**Kick-off: wrist drive motor**

More and more of our mid-size industrial robots go to rental fleets. They move to a new cell every few months, get stopped hard by people who don't know them, and are repaired on site. We need a servo motor for one wrist axis, with holding brake, position feedback and output pinion in one unit. Volume is 3,000 a year.

**Output**
- 1.5 N m continuous at 40 °C ambient, 5.5 N m peak, both ways, up to 4,500 rpm.
- With power off, it holds 2.5 N m. The brake must release hot on our 24 V supply, which can sag to 21.6 V.

**What it connects to (fixed)**
- Drive: three-phase, 230 V, 3 A continuous, 10 A peak.
- Measuring board: supplies 7 V at 10 kHz and reads sine and cosine. The controller also has a thermistor input.
- Robot sockets: nine-way power and nine-pin D-sub.
- Wrist: flat face, 38 mm bore, four M6 screws on a 60 mm square, fitted from the motor's side.
- Wrist gear: needs a 13-tooth pinion, normal module 1.5, pressure angle 20°, right-hand helix 20°, profile shift 0.4. The teeth are 17 mm wide and start 18.3 mm ahead of the mounting face.
- Robot's rear cover: four M5 screws, 35 × 57.5 mm apart, into the motor's rear face.

**Limits**
- 85 mm square, and 230 mm behind the mounting face, without leads.
- 4 kg at most, as the arm carries it.
- The wrist is full of gear oil, which must stay out of the motor. The rear sits dry under the cover.

**Service**
A fitter must be able to change a worn pinion or the position sensor without opening the motor's housing.

**Cost**
Works cost of 350 euros at most, bought parts included. Processes and suppliers are open.

The designer's answer:

## What the wrist asks of the shaft

Rated power is 1.5 N m × 471 rad/s = 707 W. The pinion's pitch diameter is 13 × 1.5 / cos 20° = 20.75 mm. At 5.5 N m:

- Tangential force: 2 × 5.5 / 0.02075 = 530 N.
- Separating force: 530 × tan 20° / cos 20° = 205 N, so 568 N across the shaft.
- Thrust: 530 × tan 20° = 193 N, reversing with the torque.

## Fitting a motor between four bolts

| Choice | Taken | Rejected, and why |
|---|---|---|
| Core | 60 mm across, 71 long | 70 mm: its 35 mm radius breaks into the bolt flutes, 34.7 mm from the axis |
| Magnets | Rare earth | Ferrite: a third of the remanence needs about three times the stack, 213 of the 230 mm allowed |
| Frame | Aluminium | Cast iron: turns about 0.8 kg of frame into 2.2 kg, and the motor passes 4 kg |
| Brake | In the front shield | Behind the rear bearing: hangs the resolver 34 mm further beyond that bearing |
| Pinion | Pressed into the shaft | Cut on the shaft: its 25 mm tip can't pass the 15 mm seal, and wear scraps the shaft |

The body is 72 mm across, with a flute behind each M6 screw. The screws go in from the side and take a long ball-ended key. The rear plate's corners make the key lean slightly.

## Torque from a 60 mm core

At rated torque the gap carries 1.5 / (2π × 0.0168² × 0.071) = 12 kPa of shear, reasonable for an unventilated motor. Twelve slots hold six coils of 72 turns, two in series a phase. I estimate 0.63 N m/A, still to be tested. That gives 2.4 A rated and 8.7 A peak. Back-EMF at top speed is 0.63 / √3 × 471 = 171 V between lines, which leaves room under 230 V at rated torque. At peak, resistance alone lifts it to 227 V. Inductance has still to be added; if the sum passes 230 V, the drive's 10 A allow an eighth fewer turns.

Each phase has 37 m of 0.56 mm wire, 3.7 Ω hot, so copper loss is 3 × 2.4² × 3.7 = 64 W. Three thermistors on the coil heads trip at 130 °C.

Sixteen magnets sit in four rows, each turned 7.5° to spread the cogging over a slot pitch. Stamped ribs locate them and a 0.3 mm glass bandage backs up the bond. The running gap is 0.5 mm a side.

The stack is shrunk into the housing 0.085 to 0.2 mm tight. At 180 °C the bore grows 160 × 23.4e-6 × 60 = 0.22 mm, enough to slide the stack in. With stack and housing at 118 °C, about 0.02 mm of grip remains.

## Thrust that reverses

The front bearing, a 6003, is locked both ways. Its radial load is 568 × (159 + 36.3) / 159 = 698 N at peak, against a static rating of about 3 kN. The rear bearing must pass over the resolver's 12.7 mm seat, so it is a 6002. It floats against four nested wave washers, 200 N together. That exceeds the 193 N thrust by less than such springs vary, so the front bearing's play may still open at a reversal. Forwards, the two add up to 393 N on that bearing.

The shaft is weakest at the relief behind its neck, 14.5 mm outside and 10 inside. Bending there is 17.8 N m / 232 mm³ = 77 MPa before the notch. The relief's corner radius isn't in the model yet; fatigue has to be worked out with it.

The pinion's stem is 0.014 to 0.032 mm tight and holds about 14 N m, 2.5 times peak. An M6 screw through the stem pushes on the floor of the shaft's bore and draws the pinion without loading a bearing. The seal then comes out forwards too.

## A brake that holds without power

Six springs of 39 N press the armature, disc and counter plate together. Holding torque is 2 × 234 N × 0.3 × 0.022 m = 3.1 N m. Open, the springs push 243 N. At 120 °C and 21.6 V I estimate a pull of 480 N at the new gap of 0.15 mm and 270 N at 0.3, to be tested. Three spacers set the gap and take the torque. The brake's nose also clamps the front bearing, which saves a cover.

## Processes at 3,000 a year

The cost aim decides the shields. Milled from solid, the front one starts as a block 75 × 75 × 54 mm and mostly becomes chips. Die casting asks for draft and even walls, hence the bays behind the flats.

| Pieces | Material | Process |
|---|---|---|
| Front and rear shield | A380 | Die-cast, bores and faces machined |
| Housing | 6061-T6 | Extruded with flutes and cable duct, sawn, bored |
| Stator and rotor laminations | M400-50A | Stamped, 142 of each a motor |
| Slot liners, wedges, coil washer | PET | Die-cut; wedges formed hot |
| Shaft | 42CrMo4 | Turned, seal track hardened, seats ground |
| Pinion | 16MnCr5 | Hobbed, case-hardened, stem ground |
| Brake body, spacers, bearing sleeve | 11SMnPb30 | Turned; body also milled |
| Brake hub | C45 | Turned, milled, broached |
| Armature, counter plate | S235 | Laser-cut, ground; no blanking die to pay off |
| Friction disc | Bakelite | Pressed in a mould, faced |
| Brake springs, resolver clamps | Spring steel | Coiled; stamped |
| Balance rings | Brass | Turned |
| Nameplate | 5052 | Laser-cut |
| Grommet | Silicone | Moulded |

Bearings, seal, O-ring, shims, magnets, wire, resolver, plugs and screws are bought.

## Getting the wires out

A frameless resolver suits the measuring board. Six thin wires run from it to the D-sub. Eight wires leave through a window in the rear shield: three phases, earth, two for the brake and two for the thermistors. A grommet grips them there. The brake's pair passes the stator in a 4.4 mm duct in the housing wall and has its own plug at the front seam. Earth has its own M4 screw.

## Building and repairing it

1. Wind the stator and shrink it into the warm housing.
2. Build the rotor, then balance and magnetise it.
3. Put the brake, front bearing and front shield on the shaft. Press in the seal, then the pinion.
4. Press on the rear bearing, slide the rotor in, plug in the brake and close the front seam.
5. Fit the rear shield, grommet and resolver, zero the resolver, then add the plugs.

For a new pinion, the shaft's rear end rests on an anvil no wider than 12 mm. It stands only 0.2 mm proud of the resolver's hub.

## Check against the brief

- **1.5 and 5.5 N m, 4,500 rpm, drive limits:** 2.4 A and 8.7 A by estimate; to be tested, as is heating at 40 °C. Peak torque at top speed is open. Copper and brake coil give 72 W, but still air at 12 W/m²K takes only about 50 W from 0.05 m² of sides at 118 °C. The wrist's share has to be calculated; if it falls short, the stack must grow.
- **Hold 2.5 N m:** met by calculation, 3.1 N m new and 2.9 at a gap of 0.34 mm; friction to be tested.
- **Release at 21.6 V:** to be tested, above all when worn.
- **Size:** met, 75.2 mm square and 205.5 mm behind the face.
- **Mass:** estimated at 3.3 to 3.7 kg; to be weighed.
- **Wrist, gear, cover and sockets:** met in size: 38 mm pilot, M6 holes 60 mm apart, 13 teeth from 18.3 to 35.3 mm, M5 threads 35 × 57.5 mm apart, nine ways in each plug. The power socket's make and both sockets' pin orders are still to be asked.
- **Oil:** lip seal and O-ring (24% squeeze); to be tested.
- **Pinion and sensor changed with the housing closed:** met for the sensor; a new pinion has to go in under a press, and we must ask if fitters have one on site.
- **Hard stops:** not shown; shock on the pinion and heat in the brake need a sum with the wrist's inertia.
- **350 euros:** not costed; bought parts and works time must be priced before release. Cast shields, extruded housing, laser-cut brake plates and unground teeth serve it.

Weak spots I accept:

- Brake repair means drawing the rotor.
- The teeth aren't ground after hardening, so they are cut 0.14 mm thin and run with more backlash.
- The rear has no seal of its own.

Two must change first:

- The wave washers beat the peak thrust by only 7 N. A fifth would make 250 N, in a seat 0.4 mm deeper.
- PET is normally kept to about 130 °C, so the thermistors trip at its limit, not below it. Liners and wedges need aramid or polyimide instead.

One I don't accept: a badly leaking seal could wet the lining, and the wrist could then drop with the power off. So I release the motor only with a routine in the robot's controller. It loads the shut brake with 2.5 N m at every start and at least daily, and if the brake slips, it lowers the wrist to rest and bars further work. The test takes about 2.5 / 0.63 = 4 A for a moment, well under the drive's 10 A peak, and the resolver shows the slip. The routine is still to be written and tested on the robot.

design.py (build123d, millimetres) builds the pieces and their assembly, and ends with product, the parts list, where each made piece names the folder of its shop programs. Its other words: bodies: what moves as one, the first standing still; joins: how the copies of a body hold; joints: a tree, each at 0 in the pose drawn; after: joints that move first; stops: copies that meet at the end of a range; springs: their two ends; cables: drawn only; order: each copy with the way it comes from, and how far; show: about six seconds of the product at work; stands: false if it is held, hung or bolted down; mounted: what a wall, door or bench holds; part_of: the larger machine; in_place: wound, tied or threaded where it sits; yearly: how many are made in a year; spec: the ratings, loads, sizes and flows of such a product; drives: what moves each axis; tolerances: datums, sizes and fits that matter, by piece. Part 1 of 2:

FILE: design.py
"""Brushless servo motor of a robot wrist, with holding brake, resolver and helical pinion.

Pieces are built about z, the shaft. Stations along it count from the flange face, positive toward the pinion.
"""
import math

from build123d import *


# Frame
FLANGE, FLANGE_T, FLANGE_R = 75, 11.5, 7.5
AXIS_HEIGHT = FLANGE / 2
MOUNT_PITCH, MOUNT_HOLE, SPOT_D, SPOT_DEPTH = 60, 7, 11.5, 0.3  # M6 bolts of the wrist housing
BODY, FLUTE_R, EDGE_R = 72, 7.7, 2  # the flutes are centred on the mounting holes
FRONT_L, HOUSING_L, REAR_L = 44.5, 112.5, 23
FRONT_SEAM = -FRONT_L
REAR_SEAM = FRONT_SEAM - HOUSING_L
REAR_FACE = REAR_SEAM - REAR_L
TIE_CIRCLE, TIE_ANGLE, TIE_HOLE, TIE_SINK = 71, 30, 4.5, 7.5  # ISO 4762 M4
FRONT_TIE_L, FRONT_SINK_DEPTH, REAR_TIE_L, REAR_SINK_DEPTH = 45, 9, 30, 4.2
TIE_THREAD, TIE_DRILL = 13, 16
SPIGOT_D, SPIGOT_L, SPIGOT_PLAY, RECESS_DEPTH = 64, 2.5, 0.04, 2.8
DOWEL_D, DOWEL_L, DOWEL_IN, DOWEL_FIT, DOWEL_PLAY, DOWEL_DRILL = 3, 8, 5, 0.02, 0.1, 6.5  # ISO 2338, one for each shield and the brake, shut in between two blind holes
LEAD_IN = 0.5
STOCK, CAST_R = 0.5, 0.8  # left on the die castings for machining, and their inside corners
BAY_ACROSS, BAY_R, FRONT_BAYS, REAR_BAYS = 66.4, 2.5, (22, 39.2), (28.6, 28.6)  # bays behind the flats keep the cast walls even and pass the leads

# Front shield
PILOT_D, PILOT_LAND, PILOT_L, PILOT_TIP = 38, 5.5, 9.2, 36
RING_GROOVE_D, RING_GROOVE_DEPTH = 46, 1.9
FLANGE_CHAMFER, MOUTH_CHAMFER = 0.4, 0.3  # break the flange face's rim, and the mouths of its holes and groove
RING_BORE, RING_CORD = 37, 2.5  # stretched over the pilot
SEAL_D, SEAL_W, SEAL_FLOOR, SEAL_LIP_D = 25, 5, 3.7, 20  # DIN 3760 15 x 25 x 5
FRONT_BEARING, FRONT_BEARING_AT = (17, 35, 10, 22.8, 23.2), -14.5  # 6003: bore, outside, width, parting of the rings
FRONT_SHOULDER = FRONT_BEARING_AT + FRONT_BEARING[2]
RING_FIT, RING_NIP = 0.02, 0.03  # the outer ring sits tight (N6), and the brake's screws clamp it by so much
INNER_SHIM, OUTER_SHIM = (17.1, 23.9, 1), (25.1, 34.8, 0.5)  # DIN 988 17 x 24 and 25 x 35, chosen at assembly for no end play and for the nip
CLIP_ROOM_D, CLIP_ROOM_END = 30, -0.5
FRONT_ROOM_D, FRONT_WALL, FRONT_BOSS_D, FRONT_RIB, BRAKE_SEAT_D = 63, 4, 42, (10, 4.5), 61
FLANGE_DRAFT, FRONT_DRAFT, FRONT_ROOM_DRAFT, POCKET_DRAFT = 1.4, 0.85, 1.5, 2.5
FRONT_ROOT, FRONT_BLEND = 72.6, 1.6  # across the flats at the flange, and the radius by which the flutes run into it

# Rear shield
PLATE, PLATE_T, PLATE_FLAT, PLATE_CHAMFER = 73.2, 7, 42.4, 0.6
PLATE_DRAFT, REAR_DRAFT, REAR_ROOM_DRAFT, REAR_ROOT, FLUTE_BLEND = 1.7, 1.2, 2.3, 72.2, 2.5
REAR_ROOM_D, REAR_WALL, REAR_BOSS_D, REAR_BOSS_TOP, SHAFT_HOLE_D = 58.2, 5, 40, 17, 22
REAR_BEARING, REAR_BEARING_AT = (15, 32, 9, 20.4, 20.8), -173  # 6002
WAVE_OD, WAVE_ID, WAVE_T, WAVE_HIGH = 31.6, 26.4, 0.4, 1.6  # 3 high when free
WAVE_WASHERS = 4  # nested: 200 N against the pinion's thrust, which is 53 N at rated and 193 N at peak torque
COVER_GRID, COVER_THREAD, COVER_DRILL = (35, 57.5), 9, 12  # M5 for the robot's cover
WINDOW_AT, WINDOW, WINDOW_R, WINDOW_DEPTH = (-5.75, -29), (14.5, 7.2), 3, REAR_WALL + 2
PASSAGE_AT, PASSAGE, PASSAGE_R, LEDGE_AT = (-5.9, -29.2), (11, 5.6), 2.6, 3.5  # the window narrows to a ledge, which the grommet straddles
GROMMET_LIP, GROMMET_LIP_T, GROMMET_SQUEEZE = 1.1, 1.4, 0.4
DUCT_POCKET_W, DUCT_POCKET_RUN, DUCT_POCKET_DEPTH = 5, 4, 7  # leads the brake's wires from the housing's duct into the bottom bay
SCALLOP_AT, SCALLOP_R, SCALLOP_DEPTH, SCALLOP_RISE = -10.7, 10, 1.2, 0.45  # dressed patch on the nameplate's side
EARTH_AT, EARTH_PAD_TOP, EARTH_RIB, EARTH_SPOT_D, EARTH_ANGLE = (26.5, 0), 13, 8.8, 10, -113
EARTH_SCREW_L, EARTH_THREAD, EARTH_DRILL, LOCK_WASHER = 8, 7.5, 8.7, (4.6, 7.6, 0.9)  # ISO 7380 M4 and DIN 127 B
M3_THREAD, M3_DRILL = 6, 7.2

# Housing and stator
STATOR_D, STATOR_BORE, STACK, SHEET = 60, 34, 71, 0.5
SHEETS = round(STACK / SHEET)
STACK_FRONT = -69
STACK_REAR = STACK_FRONT - STACK
SHRINK_FIT, ENTRY_D, SHOULDER_D, SHOULDER_L, EXTRUDED_BORE = 0.1, 60.4, 59, 2, 58
STATOR_LIMITS = (0, 0.085)  # the blanking die is made to the lower limit and wears larger, so the hot housing still grips the stack
DUCT_AT, DUCT_D = (-15.2, -30.8), 4.4  # a smooth void of the extrusion takes the brake's leads past the stator
TAIL_POCKET_R, TAIL_POCKET_RUN, TAIL_POCKET_W, RIVET_WALL = 10, 3, 6, 2.5  # room for the rivets' tails
SLOTS, TOOTH_W, SLOT_MOUTH, SLOT_TOP, SLOT_FLOOR, SLOT_R = 12, 4, 2.2, 18.2, 24.8, 1.5
WELD_NOTCH_R = 1.2
FILM_T, CUFF, WEDGE_LEG = 0.25, 2.5, 3.2  # liners and wedges; the wedge is a U whose legs lap the liner's
COILS, COIL_SPAN, HEAD_SPAN = 6, 90, 112  # full pitch for four poles, in two tiers of three
INNER_HEAD, OUTER_HEAD = (18.3, 25.2, 8.2, 14.5), (25.4, 28.2, 2.9, 14)  # two radii, two heights over the stack
HEAD_R, TAPE_T, LACING_T, LACING_SPAN = 1.2, 0.2, 0.3, 4
PTC, PTC_RADIUS, SPLICE, SPLICE_RADIUS = (2.6, 6, 2), 21, (3, 8, 3), 27.2
NAMEPLATE, NAMEPLATE_R, NAMEPLATE_AT, RIVET_PITCH, RIVET_HOLE = (54, 25, 0.5), 1, -102.4, 48.5, 2.5

# Rotor
CORE_D, CORE_BORE, CORE_FIT = 26.9, 18, 0.04  # the seat is turned so much larger, then raised by a straight knurl
RIB_W, RIB_D = 4.1, 28.4  # a rib between each two poles locates the magnets
PACKS = (36, 35, 35, 36)  # sheets under each step of magnets, which is 0.3 shorter at least
POLES, MAGNET_BORE, MAGNET_D, MAGNET_ARC, MAGNET_L = 4, 27, 32.4, 72, 17.2
SKEW_STEP = 360 / SLOTS / len(PACKS)
BANDAGE_D, BALANCE_D, BALANCE_T = 33, 32, 4
NECK_D, NECK_START, SHAFT_FRONT, SHAFT_REAR = 15, -1, 18.3, -205.5
COLLAR_D, WAIST_D, STOP_D = 22, 17.8, 14.8
SENSOR_SEAT_D, SENSOR_PLAY, CENTRE_D = 12.7, 0.02, 4.3
BEARING_FIT, RELIEF_W, RELIEF_DEPTH = 0.006, 1.3, 0.25  # k5
CLIP_GROOVE_D, CLIP_GROOVE_W, CLIP_T = 16.2, 1.1, 1  # DIN 471 17 x 1
KEY_W, KEY_L, KEY_DEPTH, KEY_HUB_DEPTH, KEY_AT = 5, 12, 3, 2.3, -52  # DIN 6885 A

# Pinion
TEETH, MODULE, HELIX, PRESSURE, SHIFT, FACE_W = 13, 1.5, 20, 20, 0.4, 17
BACKLASH = 0.14
PITCH_D = TEETH * MODULE / math.cos(math.radians(HELIX))
TIP_D = PITCH_D + 2 * MODULE * (1 + SHIFT)
ROOT_D = TIP_D - 4.5 * MODULE
NOSE_D, NOSE_L, NOSE_HOLE, NOSE_HOLE_DEPTH, PINION_ANGLE = 17, 2.7, 9.5, 9, 5
STEM_D, STEM_L, STEM_FIT, STEM_BORE_DEPTH = 10, 18, 0.025, 21
STEM_LIMITS = (-0.002, 0.007)  # 10 s6 in the shaft's H6 bore, as this fit alone carries the torque
JACK_THREAD, JACK_HOLE = 6, 6.4  # an M6 screw through the stem bears on the floor of the shaft's bore and draws the pinion with 7 kN

# Brake
# Six springs of 39 N on two faces of mean radius 22 hold 3.1 N m at a friction of 0.3.
# The coil (51 ohm, 11 W) gives 395 ampere-turns at 120 C and 21.6 V. The iron takes much of them, so the pull falls slowly with the gap:
# 480 N at 0.15, 415 N at 0.2 and 270 N at 0.3. It lifts the springs up to a gap of 0.34.
BRAKE_D, BRAKE_BORE, BRAKE_L, BRAKE_NOSE_BORE, BRAKE_NOSE_PLAY = 60, 21, 24, 30, 0.06
BRAKE_FACE = -17
BRAKE_NOSE_L = FRONT_BEARING_AT - OUTER_SHIM[2] - BRAKE_FACE + RING_NIP
POLE_FACE = BRAKE_FACE - BRAKE_L
COIL_GROOVE, COIL_PLAY, POTTING_T, POTTING_SUNK = (33, 47, 19.5), 0.4, 0.8, 0.2
LEAD_HOLE, LEAD_HOLE_AT, TAIL_SLEEVE = 3.5, 17, (2.7, 3.4, 7.5)  # the coil's tails leave through a sleeve
BRAKE_CIRCLE, SPRING_CIRCLE, BRAKE_DOWEL_ANGLE = 54, 53.5, 90
SPRING_ANGLES, BRAKE_SCREW_ANGLES, SPACER_ANGLES = range(15, 360, 60), range(45, 360, 120), range(105, 360, 120)
SPRING_D, SPRING_WIRE, SPRING_TURNS, SPRING_FREE, POCKET_D, POCKET_DEPTH = 4.2, 0.8, 11, 17.2, 4.5, 13
AIR_GAP = 0.15  # the spacers are sorted into sets, and a set is gauged to each armature and disc within 0.02
ARMATURE_T, DISC_T, COUNTER_T, COUNTER_BORE = 3.8, 2.8, 2.9, 36
SPRING_L = POCKET_DEPTH + AIR_GAP
SPACER_D, SPACER_BORE, SPACER_L, GUIDE_W, NOTCH_W, NOTCH_ROOT, M3_HOLE = 5, 3.2, AIR_GAP + ARMATURE_T + DISC_T, 5.1, 6, 0.3, 3.4
DISC_D, DISC_BAND_D, DISC_RELIEF, DISC_BOSS_D, DISC_BOSS_L = 48, 40, 0.3, 33, 2  # only the outer band bears
DISC_PLAY, DISC_CORNER_R = 0.08, 3  # with the guides' play, the shut brake gives 0.8 degrees
HUB_AF, HUB_D, HUB_L, HUB_FRONT, HUB_BORE = 22, 27, 14, -45.4, 17.03  # its flats end short of the disc's round corners, so the disc slides
SLEEVE_D, SLEEVE_BORE, SLEEVE_L = 20, 17.1, FRONT_BEARING_AT - HUB_FRONT
BRAKE_SCREW_L, BRAKE_THREAD, BRAKE_DRILL, COUNTER_SCREW_L, COUNTER_THREAD, COUNTER_DRILL = 30, 7, 8.2, 16, 7.5, 8.7
COUPLER_AT, COUPLER, COUPLER_PITCH = (*DUCT_AT, -30), (5.4, 4, 8.5), 2  # the brake's socket is bedded in silicone on the floor of the bottom bay, in line with the duct

# Resolver
RESOLVER_RIM_D, RESOLVER_SEAT_DEPTH, RESOLVER_PROUD, RESOLVER_PLAY = 54, 2, 0.15, 0.04
CASE_D, CASE_BORE, CASE_L, CASE_SLOT_W, CASE_SLOT_L = 49.5, 44.5, 22.5, 5.5, 13.5
WINDING_L, WINDING_BORE, SENSOR_ROTOR_D, SENSOR_HUB_D, SENSOR_HUB_L = 21, 33, 32.4, 22.2, 26.3
RESOLVER_AT = REAR_FACE + RESOLVER_SEAT_DEPTH
SENSOR_AT = RESOLVER_AT - 1
SET_SCREW_ANGLES, SET_SCREW_FROM_END, SET_SCREW_L = (-9, 81), 2.5, 4
CLAMP_PITCH, CLAMP_R, CLAMP_NOSE_R, CLAMP_REACH, CLAMP_T, CLAMP_SWING, CLAMP_SCREW_L = 43, 3.5, 1.2, 5.2, 1, 35, 6
CLAMP_TILT = 1.2  # its heel stands on the shield, its nose on the rim
WASHER_D, WASHER_T = 6, 0.5  # ISO 7092 M3

# Plugs and leads
SUB_FLANGE, SUB_HOLES, SUB_SHROUD, SUB_BACK, SUB_BLOCK = (30.8, 12.5, 0.8), 25, (17.8, 9.2, 5.9), (19.3, 10.7, 4.2), (16, 7.6, 10.5)  # DE-9
SUB_PINS = [(2.77 * (k - 2), 1.42) for k in range(5)] + [(2.77 * (k - 1.5), -1.42) for k in range(4)]
PLUG_BODY, PLUG_HOOD, PLUG_PITCH, PLUG_PIN_D, PLUG_PIN_AT = (18, 17, 21), (19, 18, 10), 5.08, 1.6, 1
POWER_WIRE, CONTROL_WIRE, SIGNAL_WIRE, LINK_WIRE = 1.5, 1.2, 1, 0.9
POWER_SLEEVE, PHASE_SLEEVE, SIGNAL_SLEEVE = (9.6, 8.6), (4.4, 3.7), (5.6, 4.6)
PHASES_AT, CONTROLS_AT = 1.6, -2.6  # side by side in the power sleeve

BOTTOM = (Align.CENTER, Align.CENTER, Align.MIN)
TOP = (Align.CENTER, Align.CENTER, Align.MAX)


def polar(radius, angle, z=0):
    return Vector(radius * math.cos(math.radians(angle)), radius * math.sin(math.radians(angle)), z)


TIE_POINTS = [polar(TIE_CIRCLE / 2, side + way * TIE_ANGLE) for side in (0, 180) for way in (-1, 1)]
FRONT_DOWEL, REAR_DOWEL = (polar(TIE_CIRCLE / 2, angle) for angle in (22, TIE_ANGLE - 90))  # each shield fits one way only
MOUNT_POINTS = [p.position for p in GridLocations(MOUNT_PITCH, MOUNT_PITCH, 2, 2).locations]
COVER_POINTS = [p.position for p in GridLocations(*COVER_GRID, 2, 2).locations]
CLAMP_ANGLES = range(45, 360, 90)
CLAMP_POINTS = [polar(CLAMP_PITCH / math.sqrt(2), angle) for angle in CLAMP_ANGLES]
SPRING_POINTS = [polar(SPRING_CIRCLE / 2, angle) for angle in SPRING_ANGLES]
BRAKE_SCREW_POINTS, SPACER_POINTS = ([polar(BRAKE_CIRCLE / 2, a) for a in angles] for angles in (BRAKE_SCREW_ANGLES, SPACER_ANGLES))
BRAKE_DOWEL_POINT = polar(BRAKE_CIRCLE / 2, BRAKE_DOWEL_ANGLE)
SLOT_ANGLES = [360 / SLOTS * (k + 0.5) for k in range(SLOTS)]
COIL_ANGLES = [360 / COILS * k for k in range(COILS)]
OUTER_ANGLES, INNER_ANGLES = COIL_ANGLES[::2], COIL_ANGLES[1::2]
LEAD_ANGLE = math.degrees(math.atan2(COUPLER_AT[1], COUPLER_AT[0]))


def section(points):
    """Half section of a round piece, from (diameter, z) pairs."""
    with BuildSketch(Plane.XZ) as half:
        with BuildLine():
            Polyline(*[(d / 2, z) for d, z in points], close=True)
        make_face()
    return half.sketch


def ring_section(bore, outside, length, chamfer_size):
    c = chamfer_size
    return section([(bore + 2 * c, 0), (outside - 2 * c, 0), (outside, c), (outside, length - c), (outside - 2 * c, length), (bore + 2 * c, length), (bore, length - c), (bore, c)])


def blind_hole(d, depth, core=None, core_depth=None):
    """A hole down from z = 0 with its drill point; a tapped or reamed one has its core drilled deeper."""
    core, core_depth = core or d, core_depth or depth
    step = [(d, -depth), (core, -depth)] if core < d else []
    with BuildPart() as hole:
        revolve(section([(0, 0), (d, 0), *step, (core, -core_depth), (0, -core_depth - core / 2 * math.tan(math.radians(20)))]), Axis.Z)
    return hole.part


def facing(points, z, up=True):
    """Places for holes in a face at z that looks up or down."""
    return [Location((p.X, p.Y, z), (0 if up else 180, 0, 0)) for p in map(Vector, points)]


def fluted_outline(across, z=0):
    """The body's section; drafted castings grow evenly all round."""
    grown = (across - BODY) / 2
    with BuildSketch(Plane.XY.offset(z)) as outline:
        Rectangle(across, across)
        with GridLocations(MOUNT_PITCH + 20, MOUNT_PITCH + 20, 2, 2):
            RectangleRounded(20 + 2 * (FLUTE_R - grown), 20 + 2 * (FLUTE_R - grown), FLUTE_R - grown, mode=Mode.SUBTRACT)
        fillet([v for v in outline.vertices() if max(abs(v.X), abs(v.Y)) > across / 2 - 0.01], EDGE_R + grown)
    return outline.sketch


def octagon(across, flat, z=0):
    with BuildSketch(Plane.XY.offset(z)) as outline:
        Rectangle(across, across)
        chamfer(outline.vertices(), (across - flat) / 2)
    return outline.sketch


def room_outline(d, bays):
    """A shield's room: round, with a bay behind each flat; bays are their widths at the sides, and at top and bottom."""
    with BuildSketch() as outline:
        Circle(d / 2)
        Rectangle(BAY_ACROSS, bays[0])
        Rectangle(bays[1], BAY_ACROSS)
        fillet([v for v in outline.vertices() if max(abs(v.X), abs(v.Y)) > BAY_ACROSS / 2 - 0.01], BAY_R)
        fillet([v for v in outline.vertices() if abs(math.hypot(v.X, v.Y) - d / 2) < 0.01], 1)
    return outline.sketch


def lean(angle, depth):
    return depth * math.tan(math.radians(angle))


def core_pin(*steps, radius=0):
    """A die's round core from (diameter, z) pairs, root first; its hole is machined afterwards."""
    with BuildPart() as pin:
        revolve(section([(0, steps[0][1]), *steps, (0, steps[-1][1])]), Axis.Z)
        if radius:
            fillet([e for e in pin.edges().filter_by(GeomType.CIRCLE) if abs(e.center().Z - steps[0][1]) > 0.01], radius)
    return pin.part


def room_core(outline, draft, depth, boss_d, boss_high, rib_high, ribs):
    """A shield's room from its mouth at z = 0, round the bearing's boss and its ribs (angle, width at the boss, width at the wall)"""
    with BuildPart() as core:
        extrude(outline, amount=depth, taper=draft)
        with Locations((0, 0, depth)):
            Cone(boss_d / 2, boss_d / 2 + lean(POCKET_DRAFT, boss_high), boss_high, align=TOP, mode=Mode.SUBTRACT)
        fillet(core.edges().group_by(Axis.Z)[-1], CAST_R)
        for angle, root, tip in ribs:
            corners = ((boss_d / 2 - 3, root), (boss_d / 2 - 3, -root), (BODY / 2, -tip), (BODY / 2, tip))
            with BuildSketch(Plane.XY.offset(depth)):
                Polygon(*[polar(r, angle) + polar(width / 2, angle + 90) for r, width in corners], align=None)
            extrude(amount=-rib_high, taper=POCKET_DRAFT, mode=Mode.SUBTRACT)
    return core.part


def flute_blend(outline, taper, flute_r, radius):
    """A low plinth on z = 0, by which the flutes run out into a flange."""
    with BuildPart() as blend:
        extrude(outline, amount=radius, taper=taper)
        for point in MOUNT_POINTS:
            with BuildPart(mode=Mode.SUBTRACT) as flute:
                with BuildSketch():
                    with Locations(point * (1 + 20 / MOUNT_PITCH)):
                        RectangleRounded(20 + 2 * flute_r, 20 + 2 * flute_r, flute_r)
                extrude(amount=2 * radius)
                fillet(flute.faces().sort_by(Axis.Z)[0].edges(), radius)
    return blend.part


def flange_outline(z=0):
    """The flange where it is widest, at the die's parting."""
    with BuildSketch(Plane.XY.offset(z)) as outline:
        RectangleRounded(FLANGE + 0.2, FLANGE + 0.2, FLANGE_R)
    return outline.sketch


def front_casting():
    """The front shield as it leaves the die, with a web across the bore for the sprue."""
    pads_top, mouth, shoulder = BRAKE_FACE - STOCK, FRONT_SEAM - STOCK, FRONT_SHOULDER - STOCK
    rise, ribs = -FRONT_WALL - pads_top, [(angle, *FRONT_RIB) for angle in (*BRAKE_SCREW_ANGLES, BRAKE_DOWEL_ANGLE)]  # the ribs carry the brake
    with BuildPart() as casting:
        extrude(flange_outline(STOCK), amount=-FLANGE_T - STOCK, taper=FLANGE_DRAFT)
        fillet(casting.faces().sort_by(Axis.Z)[0].edges(), 0.8)
        loft([fluted_outline(FRONT_ROOT, -FLANGE_T), fluted_outline(FRONT_ROOT - 2 * lean(FRONT_DRAFT, -mouth - FLANGE_T), mouth)], ruled=True)
        with Locations(facing([(0, 0)], -FLANGE_T, up=False)):
            add(flute_blend(octagon(BODY - 1, BODY - 10), 40, FLUTE_R - 0.2, FRONT_BLEND))
        revolve(section([(0, STOCK), (PILOT_D + 1.8, STOCK), (PILOT_D + 1.2, PILOT_LAND), (PILOT_TIP + 1.2, PILOT_L + STOCK), (0, PILOT_L + STOCK)]), Axis.Z)
        with Locations((0, 0, mouth)):
            add(room_core(room_outline(FRONT_ROOM_D, FRONT_BAYS), FRONT_ROOM_DRAFT, -FRONT_WALL - mouth, FRONT_BOSS_D, rise, rise, ribs), mode=Mode.SUBTRACT)
        add(core_pin((SEAL_D - 0.8, PILOT_L + STOCK), (SEAL_D - 1.6, SEAL_FLOOR + STOCK), radius=CAST_R), mode=Mode.SUBTRACT)
        add(core_pin((FRONT_BEARING[1] - 0.6, pads_top), (FRONT_BEARING[1] - 1.7, shoulder), (CLIP_ROOM_D - 0.8, shoulder), (CLIP_ROOM_D - 1.6, CLIP_ROOM_END - STOCK),
                     (SEAL_LIP_D - 1, CLIP_ROOM_END - STOCK), (SEAL_LIP_D - 1.6, SEAL_FLOOR - 2.5), radius=CAST_R), mode=Mode.SUBTRACT)
        with Locations(MOUNT_POINTS):
            add(core_pin((MOUNT_HOLE - 0.3, -FLANGE_T), (MOUNT_HOLE - 1.1, STOCK)), mode=Mode.SUBTRACT)
        with Locations(TIE_POINTS):
            floor = STOCK - FRONT_SINK_DEPTH
            add(core_pin((TIE_SINK - 0.6, STOCK), (TIE_SINK - 1.6, floor), (TIE_HOLE - 0.5, floor), (TIE_HOLE - 1.3, floor - 7)), mode=Mode.SUBTRACT)
            add(core_pin((TIE_HOLE - 0.5, mouth), (TIE_HOLE - 1.5, mouth + 10)), mode=Mode.SUBTRACT)
    return casting.part


FRONT_BORE = [(SPIGOT_D + 2 * LEAD_IN, FRONT_SEAM), (SPIGOT_D, FRONT_SEAM + LEAD_IN), (SPIGOT_D, FRONT_SEAM + RECESS_DEPTH), (BRAKE_SEAT_D, FRONT_SEAM + RECESS_DEPTH),
              (BRAKE_SEAT_D, BRAKE_FACE), (FRONT_BEARING[1] + 2 * LEAD_IN, BRAKE_FACE), (FRONT_BEARING[1] - RING_FIT, BRAKE_FACE + LEAD_IN), (FRONT_BEARING[1] - RING_FIT, FRONT_SHOULDER),
              (CLIP_ROOM_D, FRONT_SHOULDER), (CLIP_ROOM_D, CLIP_ROOM_END), (SEAL_LIP_D, CLIP_ROOM_END)]
SEAL_BORE = [(SEAL_D + 0.6, PILOT_L), (SEAL_D, PILOT_L - 0.8), (SEAL_D, SEAL_FLOOR), (SEAL_LIP_D, SEAL_FLOOR)]
PILOT = [(PILOT_TIP - 0.6, PILOT_L), (PILOT_TIP, PILOT_L - 0.3), (PILOT_D, PILOT_LAND), (PILOT_D, 0)]


def make_front_shield():
    with BuildPart() as shield:
        add(front_casting())
        revolve(section([(2 * FLANGE, FRONT_SEAM), *FRONT_BORE, *SEAL_BORE[::-1], *PILOT, (PILOT_D, -RING_GROOVE_DEPTH), (RING_GROOVE_D, -RING_GROOVE_DEPTH), (RING_GROOVE_D, 0), (2 * FLANGE, 0)]),
                Axis.Z, mode=Mode.INTERSECT)
        with Locations(MOUNT_POINTS):
            Cylinder(MOUNT_HOLE / 2, FLANGE_T, align=TOP, mode=Mode.SUBTRACT)
        with Locations(facing(MOUNT_POINTS, SPOT_DEPTH - FLANGE_T)):
            Cylinder(SPOT_D / 2, 2, align=TOP, mode=Mode.SUBTRACT)
        with Locations(TIE_POINTS):
            CounterBoreHole(TIE_HOLE / 2, TIE_SINK / 2, FRONT_SINK_DEPTH, FRONT_L)
        with Locations(facing([FRONT_DOWEL], FRONT_SEAM, up=False) + facing([BRAKE_DOWEL_POINT], BRAKE_FACE, up=False)):
            add(blind_hole(DOWEL_D + DOWEL_PLAY, DOWEL_L - DOWEL_IN + 1), mode=Mode.SUBTRACT)
        with Locations(facing(BRAKE_SCREW_POINTS, BRAKE_FACE, up=False)):
            add(blind_hole(3, BRAKE_THREAD, 2.5, BRAKE_DRILL), mode=Mode.SUBTRACT)
        flange_face = shield.faces().filter_by(Plane.XY).sort_by(SortBy.AREA)[-1]
        chamfer(flange_face.outer_wire().edges(), FLANGE_CHAMFER)
        chamfer(flange_face.inner_wires().edges(), MOUTH_CHAMFER)
    return shield.part


def housing_profile(bore):
    with BuildSketch() as profile:
        add(fluted_outline(BODY))
        Circle(bore / 2, mode=Mode.SUBTRACT)
        with Locations(DUCT_AT):
            Circle(DUCT_D / 2, mode=Mode.SUBTRACT)
    return profile.sketch


SEAT_REAR, SEAT_FRONT = STACK_REAR - REAR_SEAM, STACK_FRONT - REAR_SEAM
SPIGOT = [(SPIGOT_D - SPIGOT_PLAY - 0.8, SPIGOT_L), (SPIGOT_D - SPIGOT_PLAY, SPIGOT_L - 0.4), (SPIGOT_D - SPIGOT_PLAY, 0)]
STATOR_SEAT = [(ENTRY_D + 0.6, -SPIGOT_L), (ENTRY_D, 0.3 - SPIGOT_L), (ENTRY_D, SEAT_REAR - 2), (STATOR_D - SHRINK_FIT, SEAT_REAR - 1), (STATOR_D - SHRINK_FIT, SEAT_FRONT), (SHOULDER_D, SEAT_FRONT)]
BRAKE_ROOM = [(BRAKE_SEAT_D + 0.6, HOUSING_L + SPIGOT_L), (BRAKE_SEAT_D, HOUSING_L + SPIGOT_L - 0.3), (BRAKE_SEAT_D, SEAT_FRONT + SHOULDER_L), (SHOULDER_D, SEAT_FRONT + SHOULDER_L)]
RIVET_STATIONS = [NAMEPLATE_AT + way * RIVET_PITCH / 2 for way in (-1, 1)]
TAIL_POCKET_AT = BODY / 2 - RIVET_WALL - TAIL_POCKET_R


def make_housing():
    with BuildPart() as housing:
        with BuildSketch(Plane.XY.offset(-SPIGOT_L)):
            add(housing_profile(EXTRUDED_BORE))
        extrude(amount=HOUSING_L + 2 * SPIGOT_L)
        revolve(section([(2 * BODY, 0), *[(d, -z) for d, z in SPIGOT[::-1]], *STATOR_SEAT, *BRAKE_ROOM[::-1], *[(d, HOUSING_L + z) for d, z in SPIGOT], (2 * BODY, HOUSING_L)]),
                Axis.Z, mode=Mode.INTERSECT)
        for z, up, dowel in ((0, False, REAR_DOWEL), (HOUSING_L, True, FRONT_DOWEL)):
            with Locations(facing(TIE_POINTS, z, up)):
                add(blind_hole(4, TIE_THREAD, 3.3, TIE_DRILL), mode=Mode.SUBTRACT)
            with Locations(facing([dowel], z, up)):
                add(blind_hole(DOWEL_D - DOWEL_FIT, DOWEL_IN, DOWEL_D - 0.2, DOWEL_DRILL), mode=Mode.SUBTRACT)
        for z in RIVET_STATIONS:
            with BuildSketch(Plane((TAIL_POCKET_AT, 0, z - REAR_SEAM))):
                SlotCenterToCenter(TAIL_POCKET_RUN, 2 * TAIL_POCKET_R, rotation=90)
            extrude(amount=TAIL_POCKET_W / 2, both=True, mode=Mode.SUBTRACT)
            with Locations(Location((BODY / 2, 0, z - REAR_SEAM), (0, 90, 0))):
                Cylinder(RIVET_HOLE / 2, RIVET_WALL + 1, align=TOP, mode=Mode.SUBTRACT)
    return housing.part


WAVE_FLOOR = REAR_BEARING_AT - REAR_FACE - WAVE_HIGH - WAVE_T * (WAVE_WASHERS - 1)


def rear_casting():
    """The rear shield as it leaves the die, with a web across the bore for the sprue."""
    mouth, boss_top, pad_top = REAR_L + STOCK, REAR_BOSS_TOP + STOCK, EARTH_PAD_TOP + STOCK
    with BuildPart() as casting:
        extrude(octagon(PLATE, PLATE_FLAT, -STOCK), amount=PLATE_T + STOCK, taper=PLATE_DRAFT)
        loft([fluted_outline(REAR_ROOT, PLATE_T), fluted_outline(REAR_ROOT - 2 * lean(REAR_DRAFT, mouth - PLATE_T), mouth)], ruled=True)
        with Locations((0, 0, PLATE_T)):
            add(flute_blend(octagon(BODY - 1, PLATE_FLAT + 0.4), 10, FLUTE_R, FLUTE_BLEND))
        with Locations(facing([(0, 0)], mouth, up=False)):
            add(room_core(room_outline(REAR_ROOM_D, REAR_BAYS), REAR_ROOM_DRAFT, mouth - REAR_WALL, REAR_BOSS_D, boss_top - REAR_WALL, pad_top - REAR_WALL, [(0, EARTH_RIB, EARTH_RIB)]),
                mode=Mode.SUBTRACT)
        add(core_pin((REAR_BEARING[1] - 0.6, boss_top), (REAR_BEARING[1] - 1.7, WAVE_FLOOR + STOCK), radius=CAST_R), mode=Mode.SUBTRACT)
        add(core_pin((RESOLVER_RIM_D - 1, -STOCK), (RESOLVER_RIM_D - 1.6, RESOLVER_SEAT_DEPTH - STOCK), radius=CAST_R), mode=Mode.SUBTRACT)
        with Locations(TIE_POINTS):
            floor = REAR_SINK_DEPTH - STOCK
            add(core_pin((TIE_SINK - 0.6, -STOCK), (TIE_SINK - 1.3, floor), (TIE_HOLE - 0.5, floor), (TIE_HOLE - 1.3, floor + 7)), mode=Mode.SUBTRACT)
        with Locations(COVER_POINTS):
            add(core_pin((3.9, -STOCK), (2.9, COVER_THREAD)), mode=Mode.SUBTRACT)
    return casting.part


REAR_BORE = [(SPIGOT_D + 2 * LEAD_IN, REAR_L), (SPIGOT_D, REAR_L - LEAD_IN), (SPIGOT_D, REAR_L - RECESS_DEPTH), (REAR_BOSS_D + 4, REAR_L - RECESS_DEPTH), (REAR_BOSS_D + 4, REAR_BOSS_TOP),
             (REAR_BEARING[1] + 2 * LEAD_IN, REAR_BOSS_TOP), (REAR_BEARING[1] + 0.01, REAR_BOSS_TOP - LEAD_IN), (REAR_BEARING[1] + 0.01, WAVE_FLOOR), (SHAFT_HOLE_D, WAVE_FLOOR)]
RESOLVER_SEAT = [(RESOLVER_RIM_D + 0.8, 0), (RESOLVER_RIM_D, 0.4), (RESOLVER_RIM_D, RESOLVER_SEAT_DEPTH), (SHAFT_HOLE_D, RESOLVER_SEAT_DEPTH)]
SCALLOP_PATH = [Vector(PLATE / 2 - SCALLOP_DEPTH + SCALLOP_R + SCALLOP_RISE * z / REAR_L, SCALLOP_AT, z) for z in (0, REAR_L)]


def make_rear_shield():
    with BuildPart() as shield:
        add(rear_casting())
        revolve(section([(2 * PLATE, REAR_L), *REAR_BORE, *RESOLVER_SEAT[::-1], (2 * PLATE, 0)]), Axis.Z, mode=Mode.INTERSECT)
        chamfer(shield.faces().sort_by(Axis.Z)[0].outer_wire().edges(), PLATE_CHAMFER)
        for point in SCALLOP_PATH:
            with BuildSketch(Plane(origin=point)):
                Circle(SCALLOP_R)
        loft(ruled=True, mode=Mode.SUBTRACT)
        with BuildSketch():
            with Locations(WINDOW_AT):
                RectangleRounded(*WINDOW, WINDOW_R)
        extrude(amount=LEDGE_AT, mode=Mode.SUBTRACT)
        with BuildSketch():
            with Locations(PASSAGE_AT):
                RectangleRounded(*PASSAGE, PASSAGE_R)
        extrude(amount=WINDOW_DEPTH, mode=Mode.SUBTRACT)
        with BuildSketch(Plane.XY.offset(REAR_L)):
            with Locations(Vector(DUCT_AT) + Vector(DUCT_POCKET_RUN / 2, 0)):
                SlotCenterToCenter(DUCT_POCKET_RUN, DUCT_POCKET_W)
        extrude(amount=-DUCT_POCKET_DEPTH, mode=Mode.SUBTRACT)
        with Locations(facing(TIE_POINTS, 0, up=False)):
            CounterBoreHole(TIE_HOLE / 2, TIE_SINK / 2, REAR_SINK_DEPTH, REAR_L)
        with Locations(facing(COVER_POINTS, 0, up=False)):
            add(blind_hole(5, COVER_THREAD, 4.2, COVER_DRILL), mode=Mode.SUBTRACT)
        with Locations(facing(CLAMP_POINTS, 0, up=False)):
            add(blind_hole(3, M3_THREAD, 2.5, M3_DRILL), mode=Mode.SUBTRACT)
        with Locations(facing([EARTH_AT], EARTH_PAD_TOP)):
            add(blind_hole(4, EARTH_THREAD, 3.3, EARTH_DRILL), mode=Mode.SUBTRACT)
            Cylinder(EARTH_SPOT_D / 2, 1, align=BOTTOM, mode=Mode.SUBTRACT)  # bare spot face for the earth ring
        with Locations(facing([REAR_DOWEL], REAR_L)):
            add(blind_hole(DOWEL_D + DOWEL_PLAY, DOWEL_L - DOWEL_IN + 1), mode=Mode.SUBTRACT)
    return shield.part


def slot_half_width(x, inset=0):
    """Slots lie between teeth with parallel flanks."""
    half_pitch = math.pi / SLOTS
    return x * math.tan(half_pitch) - (TOOTH_W / 2 + inset) / math.cos(half_pitch)


def slot_outline(top, inset=0, top_r=0):
    floor = SLOT_FLOOR - inset
    with BuildSketch() as slot:
        Polygon((top, -slot_half_width(top, inset)), (floor, -slot_half_width(floor, inset)), (floor, slot_half_width(floor, inset)), (top, slot_half_width(top, inset)), align=None)
        fillet(slot.vertices().group_by(Axis.X)[-1], SLOT_R - inset)
        if top_r:
            fillet(slot.vertices().group_by(Axis.X)[0], top_r)
    return slot.sketch


def make_stator_lamination():
    with BuildPart() as lamination:
        with BuildSketch():
            Circle(STATOR_D / 2)
            Circle(STATOR_BORE / 2, mode=Mode.SUBTRACT)
            with PolarLocations(0, SLOTS, SLOT_ANGLES[0]):
                add(slot_outline(SLOT_TOP), mode=Mode.SUBTRACT)
            with PolarLocations(STATOR_BORE / 2, SLOTS, SLOT_ANGLES[0]):
                Rectangle(4, SLOT_MOUTH, mode=Mode.SUBTRACT)
            with PolarLocations(STATOR_D / 2, 4):
                Circle(WELD_NOTCH_R, mode=Mode.SUBTRACT)
        extrude(amount=SHEET)
    return lamination.part


LINER_TOP, WEDGE_TIP = SLOT_TOP + 0.1, SLOT_TOP + WEDGE_LEG


def make_slot_liner():
    with BuildPart() as liner:
        with BuildSketch():
            add(slot_outline(LINER_TOP))
            add(slot_outline(SLOT_TOP, FILM_T), mode=Mode.SUBTRACT)
        extrude(amount=STACK / 2 + CUFF, both=True)
    return liner.part


def make_slot_wedge():
    with BuildPart() as wedge:
        with BuildSketch():
            add(slot_outline(SLOT_TOP, FILM_T, 2 * FILM_T))
            add(slot_outline(SLOT_TOP + FILM_T, 2 * FILM_T, FILM_T), mode=Mode.SUBTRACT)
            Rectangle(2 * WEDGE_TIP, STATOR_D, mode=Mode.INTERSECT)
        extrude(amount=STACK / 2 + CUFF, both=True)
    return wedge.part


def head_section(inner, outer, low, high, angle, grown=0):
    with BuildSketch(Plane.XZ.rotated((0, 0, angle))) as head:
        with Locations(((inner + outer) / 2, (STACK + low + high) / 2)):
            RectangleRounded(outer - inner + 2 * grown, high - low + 2 * grown, HEAD_R + grown)
    return head.sketch


def coil_bars(reach):
    """A coil's two sides, which fill their slots and reach so far past the stack."""
    with BuildPart() as bars:
        with BuildSketch():
            with PolarLocations(0, 2, -COIL_SPAN / 2, 2 * COIL_SPAN):
                add(slot_outline(SLOT_TOP + FILM_T, 2 * FILM_T, FILM_T))
                add(slot_outline(WEDGE_TIP, FILM_T))
        extrude(amount=STACK / 2 + reach, both=True)
    return bars.part


def outer_head(grown=0):
    """Two low feet on the coil's own bars, and a band that is folded back behind the slots between them."""
    turn = math.degrees(grown / INNER_HEAD[0])
    span, foot = HEAD_SPAN + 2 * turn, HEAD_SPAN - COIL_SPAN + 2 * turn
    with BuildPart() as head:
        revolve(head_section(*OUTER_HEAD, -span / 2, grown), Axis.Z, span)
        for side in (-1, 1):
            revolve(head_section(INNER_HEAD[0], *OUTER_HEAD[1:3], INNER_HEAD[2] - TAPE_T, (side * COIL_SPAN - foot) / 2, grown), Axis.Z, foot)
    return head.part


def make_outer_coil():
    """The first tier: it lies outside the second at both ends."""
    with BuildPart() as coil:
        add(outer_head())
        mirror(about=Plane.XY)
        add(coil_bars(OUTER_HEAD[2] + 2))
    return coil.part


def make_inner_coil():
    """The second tier: its heads pass over the first tier's feet."""
    with BuildPart() as coil:
        revolve(head_section(*INNER_HEAD, -HEAD_SPAN / 2), Axis.Z, HEAD_SPAN)
        mirror(about=Plane.XY)
        add(coil_bars(INNER_HEAD[2] + 2))
    return coil.part


def make_phase_tape():
    """Sheathes a head of the first tier from liner to liner, against the other phases and the housing"""
    with BuildPart() as tape:
        add(outer_head(TAPE_T))
        add(make_outer_coil(), mode=Mode.SUBTRACT)
    return tape.part


def make_lacing():
    """One stitch over a tooth, round the heads of both tiers"""
    inside, middle, step, top = INNER_HEAD
    outside, low = OUTER_HEAD[1] + TAPE_T, OUTER_HEAD[2] - TAPE_T
    with BuildPart() as stitch:
        with BuildSketch(Plane.XZ.rotated((0, 0, -LACING_SPAN / 2))) as loop:
            Polygon(*[(r, STACK / 2 + high) for r, high in ((inside, step), (middle, low), (outside, low), (outside, top), (inside, top))], align=None)
            heads = fillet(loop.vertices(), HEAD_R)
            offset(amount=LACING_T)
            add(heads, mode=Mode.SUBTRACT)
        revolve(axis=Axis.Z, revolution_arc=LACING_SPAN)
    return stitch.part


def make_thermistor():
    with BuildPart() as bead:
        Box(*PTC, align=TOP)
        fillet(bead.edges().filter_by(Axis.Y).group_by(Axis.Z)[0], 0.9)
    return bead.part


def make_star_splice():
    with BuildPart() as splice:
        Box(*SPLICE, align=TOP)
        fillet(splice.edges().filter_by(Axis.Y).group_by(Axis.Z)[0], 1.2)
    return splice.part


def make_nameplate():
    with BuildPart() as plate:
        with BuildSketch():
            RectangleRounded(*NAMEPLATE[:2], NAMEPLATE_R)
            with GridLocations(RIVET_PITCH, 0, 2, 1):
                Circle(RIVET_HOLE / 2, mode=Mode.SUBTRACT)
        extrude(amount=NAMEPLATE[2])
    return plate.part


FRONT_SEAT_D, CORE_SEAT_D, REAR_SEAT_D, SENSOR_D = FRONT_BEARING[0] + BEARING_FIT, CORE_BORE + CORE_FIT, REAR_BEARING[0] + BEARING_FIT, SENSOR_SEAT_D - SENSOR_PLAY
CLIP_AT = FRONT_SHOULDER + INNER_SHIM[2]
COLLAR_FRONT, COLLAR_REAR = HUB_FRONT - HUB_L, STACK_FRONT + BALANCE_T
CORE_SEAT_END, REAR_SHOULDER, REAR_SEAT_END = STACK_REAR - BALANCE_T - 0.5, REAR_BEARING_AT + REAR_BEARING[2], REAR_BEARING_AT - 0.5
# Seats: diameter, the free end, the shoulder with its relief
SEATS = [(FRONT_SEAT_D, NECK_START, COLLAR_FRONT), (NECK_D, SHAFT_FRONT, NECK_START), (CORE_SEAT_D, CORE_SEAT_END, COLLAR_REAR), (REAR_SEAT_D, REAR_SEAT_END, REAR_SHOULDER), (SENSOR_D, SHAFT_REAR, SENSOR_AT)]
SHAFT_FRONT_SIDE = [(NECK_D - 1.2, SHAFT_FRONT), (NECK_D, SHAFT_FRONT - 1.5), (NECK_D, NECK_START), (FRONT_SEAT_D - 0.4, NECK_START), (FRONT_SEAT_D, NECK_START - 0.3), (FRONT_SEAT_D, COLLAR_FRONT),
                    (COLLAR_D - 0.6, COLLAR_FRONT), (COLLAR_D, COLLAR_FRONT - 0.3)]
SHAFT_REAR_SIDE = [(SENSOR_D - 0.8, SHAFT_REAR), (SENSOR_D, SHAFT_REAR + 0.4), (SENSOR_D, SENSOR_AT), (STOP_D - 0.6, SENSOR_AT), (STOP_D, SENSOR_AT + 0.3), (STOP_D, REAR_SEAT_END - 0.5),
                   (REAR_SEAT_D, REAR_SEAT_END), (REAR_SEAT_D, REAR_SHOULDER), (WAIST_D - 0.6, REAR_SHOULDER), (WAIST_D, REAR_SHOULDER + 0.3), (WAIST_D, CORE_SEAT_END - 0.5),
                   (CORE_SEAT_D, CORE_SEAT_END), (CORE_SEAT_D, COLLAR_REAR), (COLLAR_D - 0.6, COLLAR_REAR), (COLLAR_D, COLLAR_REAR + 0.3)]

def make_shaft():
    with BuildPart() as shaft:
        revolve(section([(0, SHAFT_FRONT), *SHAFT_FRONT_SIDE, *SHAFT_REAR_SIDE[::-1], (0, SHAFT_REAR)]), Axis.Z)
        grooves = [(d - 2 * RELIEF_DEPTH, shoulder, shoulder + math.copysign(RELIEF_W, end - shoulder)) for d, end, shoulder in SEATS]
        for d, start, end in grooves + [(CLIP_GROOVE_D, CLIP_AT, CLIP_AT + CLIP_GROOVE_W)]:
            revolve(section([(d, start), (d + 2, start), (d + 2, end), (d, end)]), Axis.Z, mode=Mode.SUBTRACT)
        with Locations((0, 0, SHAFT_FRONT)):
            add(blind_hole(STEM_D, STEM_L + 1.5, STEM_D - 0.3, STEM_BORE_DEPTH), mode=Mode.SUBTRACT)
            Cone(0, STEM_D / 2 + 0.4, lean(60, STEM_D / 2 + 0.4), align=TOP, mode=Mode.SUBTRACT)
        with Locations((0, 0, SHAFT_REAR)):
            Cone(CENTRE_D / 2, 0, lean(60, CENTRE_D / 2), align=BOTTOM, mode=Mode.SUBTRACT)
        with BuildSketch(Plane.YZ.offset(FRONT_BEARING[0] / 2 - KEY_DEPTH)):
            with Locations((0, KEY_AT)):
                SlotOverall(KEY_L, KEY_W, rotation=90)
        extrude(amount=KEY_W, mode=Mode.SUBTRACT)
    return shaft.part


def make_rotor_lamination():
    with BuildPart() as lamination:
        with BuildSketch():
            with PolarLocations(0, POLES, 180 / POLES):
                Rectangle(RIB_D / 2, RIB_W, align=(Align.MIN, Align.CENTER))
            Circle(CORE_D / 2)
            Circle(CORE_BORE / 2, mode=Mode.SUBTRACT)
        extrude(amount=SHEET)
    return lamination.part


def make_balance_ring():
    with BuildPart() as ring:
        revolve(ring_section(CORE_BORE, BALANCE_D, BALANCE_T, 0.3), Axis.Z)
    return ring.part


def make_magnet():
    with BuildPart() as magnet:
        revolve(section([(MAGNET_BORE, 0), (MAGNET_D, 0), (MAGNET_D, MAGNET_L), (MAGNET_BORE, MAGNET_L)]), Axis.Z, MAGNET_ARC)
    return magnet.part


def tube(bore, outside, length):
    with BuildPart() as plain:
        Cylinder(outside / 2, length, align=BOTTOM)
        Cylinder(bore / 2, length, align=BOTTOM, mode=Mode.SUBTRACT)
    return plain.part


def make_bandage():
    return tube(MAGNET_D, BANDAGE_D, STACK)


def tooth_outline():
    """The pinion's involute teeth, across the shaft; the first is centred on x."""
    helix, normal = math.radians(HELIX), math.radians(PRESSURE)
    across = math.atan(math.tan(normal) / math.cos(helix))
    base = PITCH_D / 2 * math.cos(across)
    thickness = (MODULE * (math.pi / 2 + 2 * SHIFT * math.tan(normal)) - BACKLASH) / math.cos(helix)

    def half_angle(radius):
        roll = math.acos(base / radius)
        return math.degrees(thickness / PITCH_D + math.tan(across) - across - math.tan(roll) + roll)

    radii = [base + 0.05 + (TIP_D / 2 + 0.1 - base - 0.05) * k / 5 for k in range(6)]
    pitch = 360 / TEETH
    with BuildSketch() as outline:
        with BuildLine():
            for middle in (pitch * k for k in range(TEETH)):
                rising, falling = ([polar(r, middle + way * half_angle(r)) for r in radii] for way in (-1, 1))
                Spline(*rising)
                Line(rising[-1], falling[-1])
                Spline(*falling[::-1])
                Spline(falling[0], *[polar(ROOT_D / 2 + rise, middle + pitch / 2 + a) for rise, a in ((0.25, -4.1), (0.04, -2.5), (0, 0), (0.04, 2.5), (0.25, 4.1))],
                       polar(radii[0], middle + pitch - half_angle(radii[0])))
        make_face()
    return outline.sketch


STEM_SIDE = [(STEM_D - 0.6, -STEM_L), (STEM_D + STEM_FIT, 1.2 - STEM_L), (STEM_D + STEM_FIT, 0), (TIP_D - 0.8, 0), (TIP_D, 0.4)]
NOSE_SIDE = [(NOSE_D - 1, FACE_W + NOSE_L), (NOSE_D, FACE_W + NOSE_L - 0.5), (NOSE_D, FACE_W + 0.5), (NOSE_D + 0.3, FACE_W + 0.15), (NOSE_D + 1, FACE_W),
             (TIP_D - 0.8, FACE_W), (TIP_D, FACE_W - 0.4)]


def make_pinion():
    twist = math.degrees(2 * FACE_W * math.tan(math.radians(HELIX)) / PITCH_D)
    top, relief = FACE_W + NOSE_L, STEM_D - 2 * RELIEF_DEPTH
    with BuildPart() as pinion:
        add(Solid.extrude_linear_with_rotation(tooth_outline().face(), (0, 0, 0), (0, 0, FACE_W), twist))
        Cylinder(ROOT_D / 2 - 0.05, top, align=BOTTOM)
        Cylinder(NOSE_D / 2, STEM_L, align=TOP)
        revolve(section([(0, -STEM_L), *STEM_SIDE, *NOSE_SIDE[::-1], (0, top)]), Axis.Z, mode=Mode.INTERSECT)
        revolve(section([(relief, 0), (relief + 2, 0), (relief + 2, -RELIEF_W), (relief, -RELIEF_W)]), Axis.Z, mode=Mode.SUBTRACT)
        with Locations((0, 0, top)):
            add(blind_hole(NOSE_HOLE, NOSE_HOLE_DEPTH), mode=Mode.SUBTRACT)
            Cone(0, NOSE_HOLE / 2 + 0.5, NOSE_HOLE / 2 + 0.5, align=TOP, mode=Mode.SUBTRACT)
            add(blind_hole(JACK_HOLE, top), mode=Mode.SUBTRACT)
            Hole(JACK_THREAD / 2, top + STEM_L)
    return pinion.part


BRAKE_NOSE_D = FRONT_BEARING[1] - BRAKE_NOSE_PLAY
BRAKE_OUTSIDE = [(BRAKE_NOSE_D - 0.6, BRAKE_L + BRAKE_NOSE_L), (BRAKE_NOSE_D, BRAKE_L + BRAKE_NOSE_L - 0.3), (BRAKE_NOSE_D, BRAKE_L), (BRAKE_D - 1, BRAKE_L), (BRAKE_D, BRAKE_L - 0.5)]
BRAKE_INSIDE = [(BRAKE_NOSE_BORE, BRAKE_L + BRAKE_NOSE_L), (BRAKE_NOSE_BORE, BRAKE_L + 0.5), (BRAKE_BORE, BRAKE_L + 0.5)]


def make_brake_body():
    """The pole face lies on z = 0; the nose centres in the bearing's seat and clamps its outer ring through a shim."""
    inner, outer, depth = COIL_GROOVE
    with BuildPart() as body:
        revolve(section([(BRAKE_BORE, 0), *BRAKE_INSIDE[::-1], *BRAKE_OUTSIDE, (BRAKE_D, 0.3), (BRAKE_D - 0.6, 0)]), Axis.Z)
        revolve(section([(inner, 0), (outer, 0), (outer, depth), (inner, depth)]), Axis.Z, mode=Mode.SUBTRACT)
        with Locations(Plane(origin=polar(BRAKE_D / 2, LEAD_ANGLE, LEAD_HOLE_AT), z_dir=polar(1, LEAD_ANGLE)).location):
            Cylinder(LEAD_HOLE / 2, (BRAKE_D - outer) / 2 + 1, align=TOP, mode=Mode.SUBTRACT)
        with Locations(SPRING_POINTS):
            Cylinder(POCKET_D / 2, POCKET_DEPTH, align=BOTTOM, mode=Mode.SUBTRACT)
        with Locations(BRAKE_SCREW_POINTS):
            Cylinder(M3_HOLE / 2, BRAKE_L, align=BOTTOM, mode=Mode.SUBTRACT)
        with Locations(facing(SPACER_POINTS, 0, up=False)):
            add(blind_hole(3, COUNTER_THREAD, 2.5, COUNTER_DRILL), mode=Mode.SUBTRACT)
        with Locations(facing([BRAKE_DOWEL_POINT], BRAKE_L)):
            add(blind_hole(DOWEL_D - DOWEL_FIT, DOWEL_IN, DOWEL_D - 0.2, DOWEL_DRILL), mode=Mode.SUBTRACT)
    return body.part


def make_brake_coil():
    return tube(COIL_GROOVE[0] + COIL_PLAY, COIL_GROOVE[1] - COIL_PLAY, COIL_GROOVE[2] - POTTING_T - POTTING_SUNK - FILM_T)


def make_coil_washer():
    """Insulates the brake's coil from the floor of its groove"""
    return tube(COIL_GROOVE[0] + COIL_PLAY, COIL_GROOVE[1] - COIL_PLAY, FILM_T)


def make_potting():
    return tube(*COIL_GROOVE[:2], POTTING_T)


def make_brake_spring():
    return tube(SPRING_D - 2 * SPRING_WIRE, SPRING_D, SPRING_L)


def notched_disc(notches):
    """The outline of the brake's plates, with open notches of (angles, width)."""
    with BuildSketch() as disc:
        Circle(BRAKE_D / 2)
        for angles, width in notches:
            with Locations([Location(polar(BRAKE_CIRCLE / 2 - NOTCH_ROOT + 5, angle), angle) for angle in angles]):
                SlotCenterToCenter(10, width, mode=Mode.SUBTRACT)
        fillet([v for v in disc.vertices() if abs(math.hypot(v.X, v.Y) - BRAKE_D / 2) < 0.01 and abs(v.Y) > 0.01], 0.6)
    return disc.sketch


def make_armature(stock=0):
    with BuildPart() as armature:
        extrude(notched_disc([(SPACER_ANGLES, GUIDE_W - 2 * stock), (BRAKE_SCREW_ANGLES, NOTCH_W)]), amount=ARMATURE_T)
        Hole(BRAKE_BORE / 2)
    return armature.part


def make_counter_plate():
    with BuildPart() as plate:
        extrude(notched_disc([(BRAKE_SCREW_ANGLES, NOTCH_W)]), amount=COUNTER_T)
        Hole(COUNTER_BORE / 2)
        with Locations(SPACER_POINTS):
            Hole(M3_HOLE / 2)
    return plate.part


def disc_section(stock=0):
    """The friction band from z = 0, a thinner web, and a boss toward the rear that lengthens the square."""
    back, front, band = DISC_RELIEF, DISC_T - DISC_RELIEF, DISC_BAND_D - 2 * DISC_RELIEF
    return section([(0, -DISC_BOSS_L), (DISC_BOSS_D - 0.6, -DISC_BOSS_L), (DISC_BOSS_D, back), (band, back), (DISC_BAND_D + 2 * stock, -stock), (DISC_D, -stock),
                    (DISC_D, DISC_T + stock), (DISC_BAND_D + 2 * stock, DISC_T + stock), (band, front), (0, front)])


def disc_square(grown=0):
    with BuildSketch(Plane.XY.offset(-DISC_BOSS_L)) as square:
        RectangleRounded(HUB_AF + DISC_PLAY + 2 * grown, HUB_AF + DISC_PLAY + 2 * grown, DISC_CORNER_R + grown, rotation=45)
    return square.sketch


def make_friction_disc():
    with BuildPart() as disc:
        revolve(disc_section(), Axis.Z)
        extrude(disc_square(), amount=DISC_BOSS_L + DISC_T, mode=Mode.SUBTRACT)
        chamfer(disc.faces().sort_by(Axis.Z)[0].inner_wires()[0].edges(), LEAD_IN)
    return disc.part


def make_brake_hub():
    with BuildPart() as hub:
        Box(HUB_AF, HUB_AF, HUB_L, rotation=(0, 0, 45), align=BOTTOM)
        chamfer(hub.edges().group_by(Axis.Z)[-1], LEAD_IN)
        revolve(ring_section(HUB_BORE, HUB_D, HUB_L, LEAD_IN), Axis.Z, mode=Mode.INTERSECT)
        Box(FRONT_BEARING[0] / 2 + KEY_HUB_DEPTH, KEY_W, HUB_L, align=(Align.MIN, Align.CENTER, Align.MIN), mode=Mode.SUBTRACT)
    return hub.part


PLUG_GRIP, PLUG_IN = 3, 6


def make_brake_socket():
    """Two ways, keyed by a chamfered corner; the coil's tails enter at z = 0."""
    width, height, length = COUPLER
    with BuildPart() as socket:
        Box(width, height, length, align=TOP)
        fillet(socket.edges().filter_by(Axis.Z), 0.5)
        with Locations((0, 0, -length)):
            add(make_brake_plug(), mode=Mode.SUBTRACT)
        with GridLocations(COUPLER_PITCH, 0, 2, 1):
            Cylinder(CONTROL_WIRE / 2, 2, align=TOP, mode=Mode.SUBTRACT)
    return socket.part


def make_brake_plug():
    """Its shoulder lies on z = 0."""
    width, height, _ = COUPLER
    with BuildPart() as plug:
        Box(width - 1.2, height - 1.2, PLUG_IN, align=BOTTOM)
        chamfer(plug.edges().filter_by(Axis.Z)[0], 0.8)
        Box(width - 0.6, height - 0.6, PLUG_GRIP, align=TOP)
        with Locations((0, 0, -PLUG_GRIP)):
            with GridLocations(COUPLER_PITCH, 0, 2, 1):
                Cylinder(CONTROL_WIRE / 2, 2, align=BOTTOM, mode=Mode.SUBTRACT)
    return plug.part


def make_bearing_sleeve():
    with BuildPart() as sleeve:
        revolve(ring_section(SLEEVE_BORE, SLEEVE_D, SLEEVE_L, 0.3), Axis.Z)
    return sleeve.part


def make_brake_spacer():
    return tube(SPACER_BORE, SPACER_D, SPACER_L)


def make_resolver_clamp():
    with BuildPart() as clamp:
        slope = math.degrees(math.acos((CLAMP_R - CLAMP_NOSE_R) / CLAMP_REACH))
        nose = Vector(CLAMP_REACH, 0)
        with BuildSketch():
            Circle(CLAMP_R)
            with Locations(nose):
                Circle(CLAMP_NOSE_R)
            Polygon(polar(CLAMP_R, -slope), nose + polar(CLAMP_NOSE_R, -slope), nose + polar(CLAMP_NOSE_R, slope), polar(CLAMP_R, slope), align=None)
            Circle(SPACER_BORE / 2, mode=Mode.SUBTRACT)
        extrude(amount=CLAMP_T)
    return clamp.part


def make_resolver_case():
    rim, rim_t = RESOLVER_RIM_D - RESOLVER_PLAY, RESOLVER_SEAT_DEPTH + RESOLVER_PROUD
    with BuildPart() as case:
        revolve(section([(CASE_BORE, 0), (rim - 0.6, 0), (rim, -0.3), (rim, 0.2 - rim_t), (rim - 0.4, -rim_t), (CASE_D, -rim_t), (CASE_D, 0.7 - CASE_L), (CASE_D - 1.4, -CASE_L), (CASE_BORE, -CASE_L)]), Axis.Z)
        with Locations((0, CASE_D / 2, -CASE_L)):
            Box(CASE_SLOT_W, 8, CASE_SLOT_L, align=BOTTOM, mode=Mode.SUBTRACT)  # for the leads
        with Locations((2.3, -CASE_D / 2 + 2.6, -CASE_L)):
            Box(6.5, 2.4, 1, align=BOTTOM, mode=Mode.SUBTRACT)  # keys the stator
    return case.part


def make_resolver_stator():
    return tube(WINDING_BORE, CASE_BORE, WINDING_L)


def make_resolver_rotor():
    return tube(SENSOR_HUB_D, SENSOR_ROTOR_D, WINDING_L - 1)


def make_resolver_hub():
    with BuildPart() as hub:
        revolve(ring_section(SENSOR_SEAT_D, SENSOR_HUB_D, SENSOR_HUB_L, 0.3), Axis.Z)
        with Locations([Plane(origin=(0, 0, SET_SCREW_FROM_END), z_dir=polar(1, angle)).location for angle in SET_SCREW_ANGLES]):
            Cylinder(1.5, SENSOR_HUB_D, align=BOTTOM, mode=Mode.SUBTRACT)
    return hub.part


def ball_row(bearing, play=0):
    bore, outside, width = bearing[:3]
    with BuildPart() as row:
        with Locations((0, 0, width / 2)):
            Torus((bore + outside) / 4, 0.14 * (outside - bore) + play)
    return row.part


def inner_ring(bearing):
    with BuildPart() as ring:
        add(tube(bearing[0], bearing[3], bearing[2]))
        add(ball_row(bearing, 0.05), mode=Mode.SUBTRACT)
    return ring.part
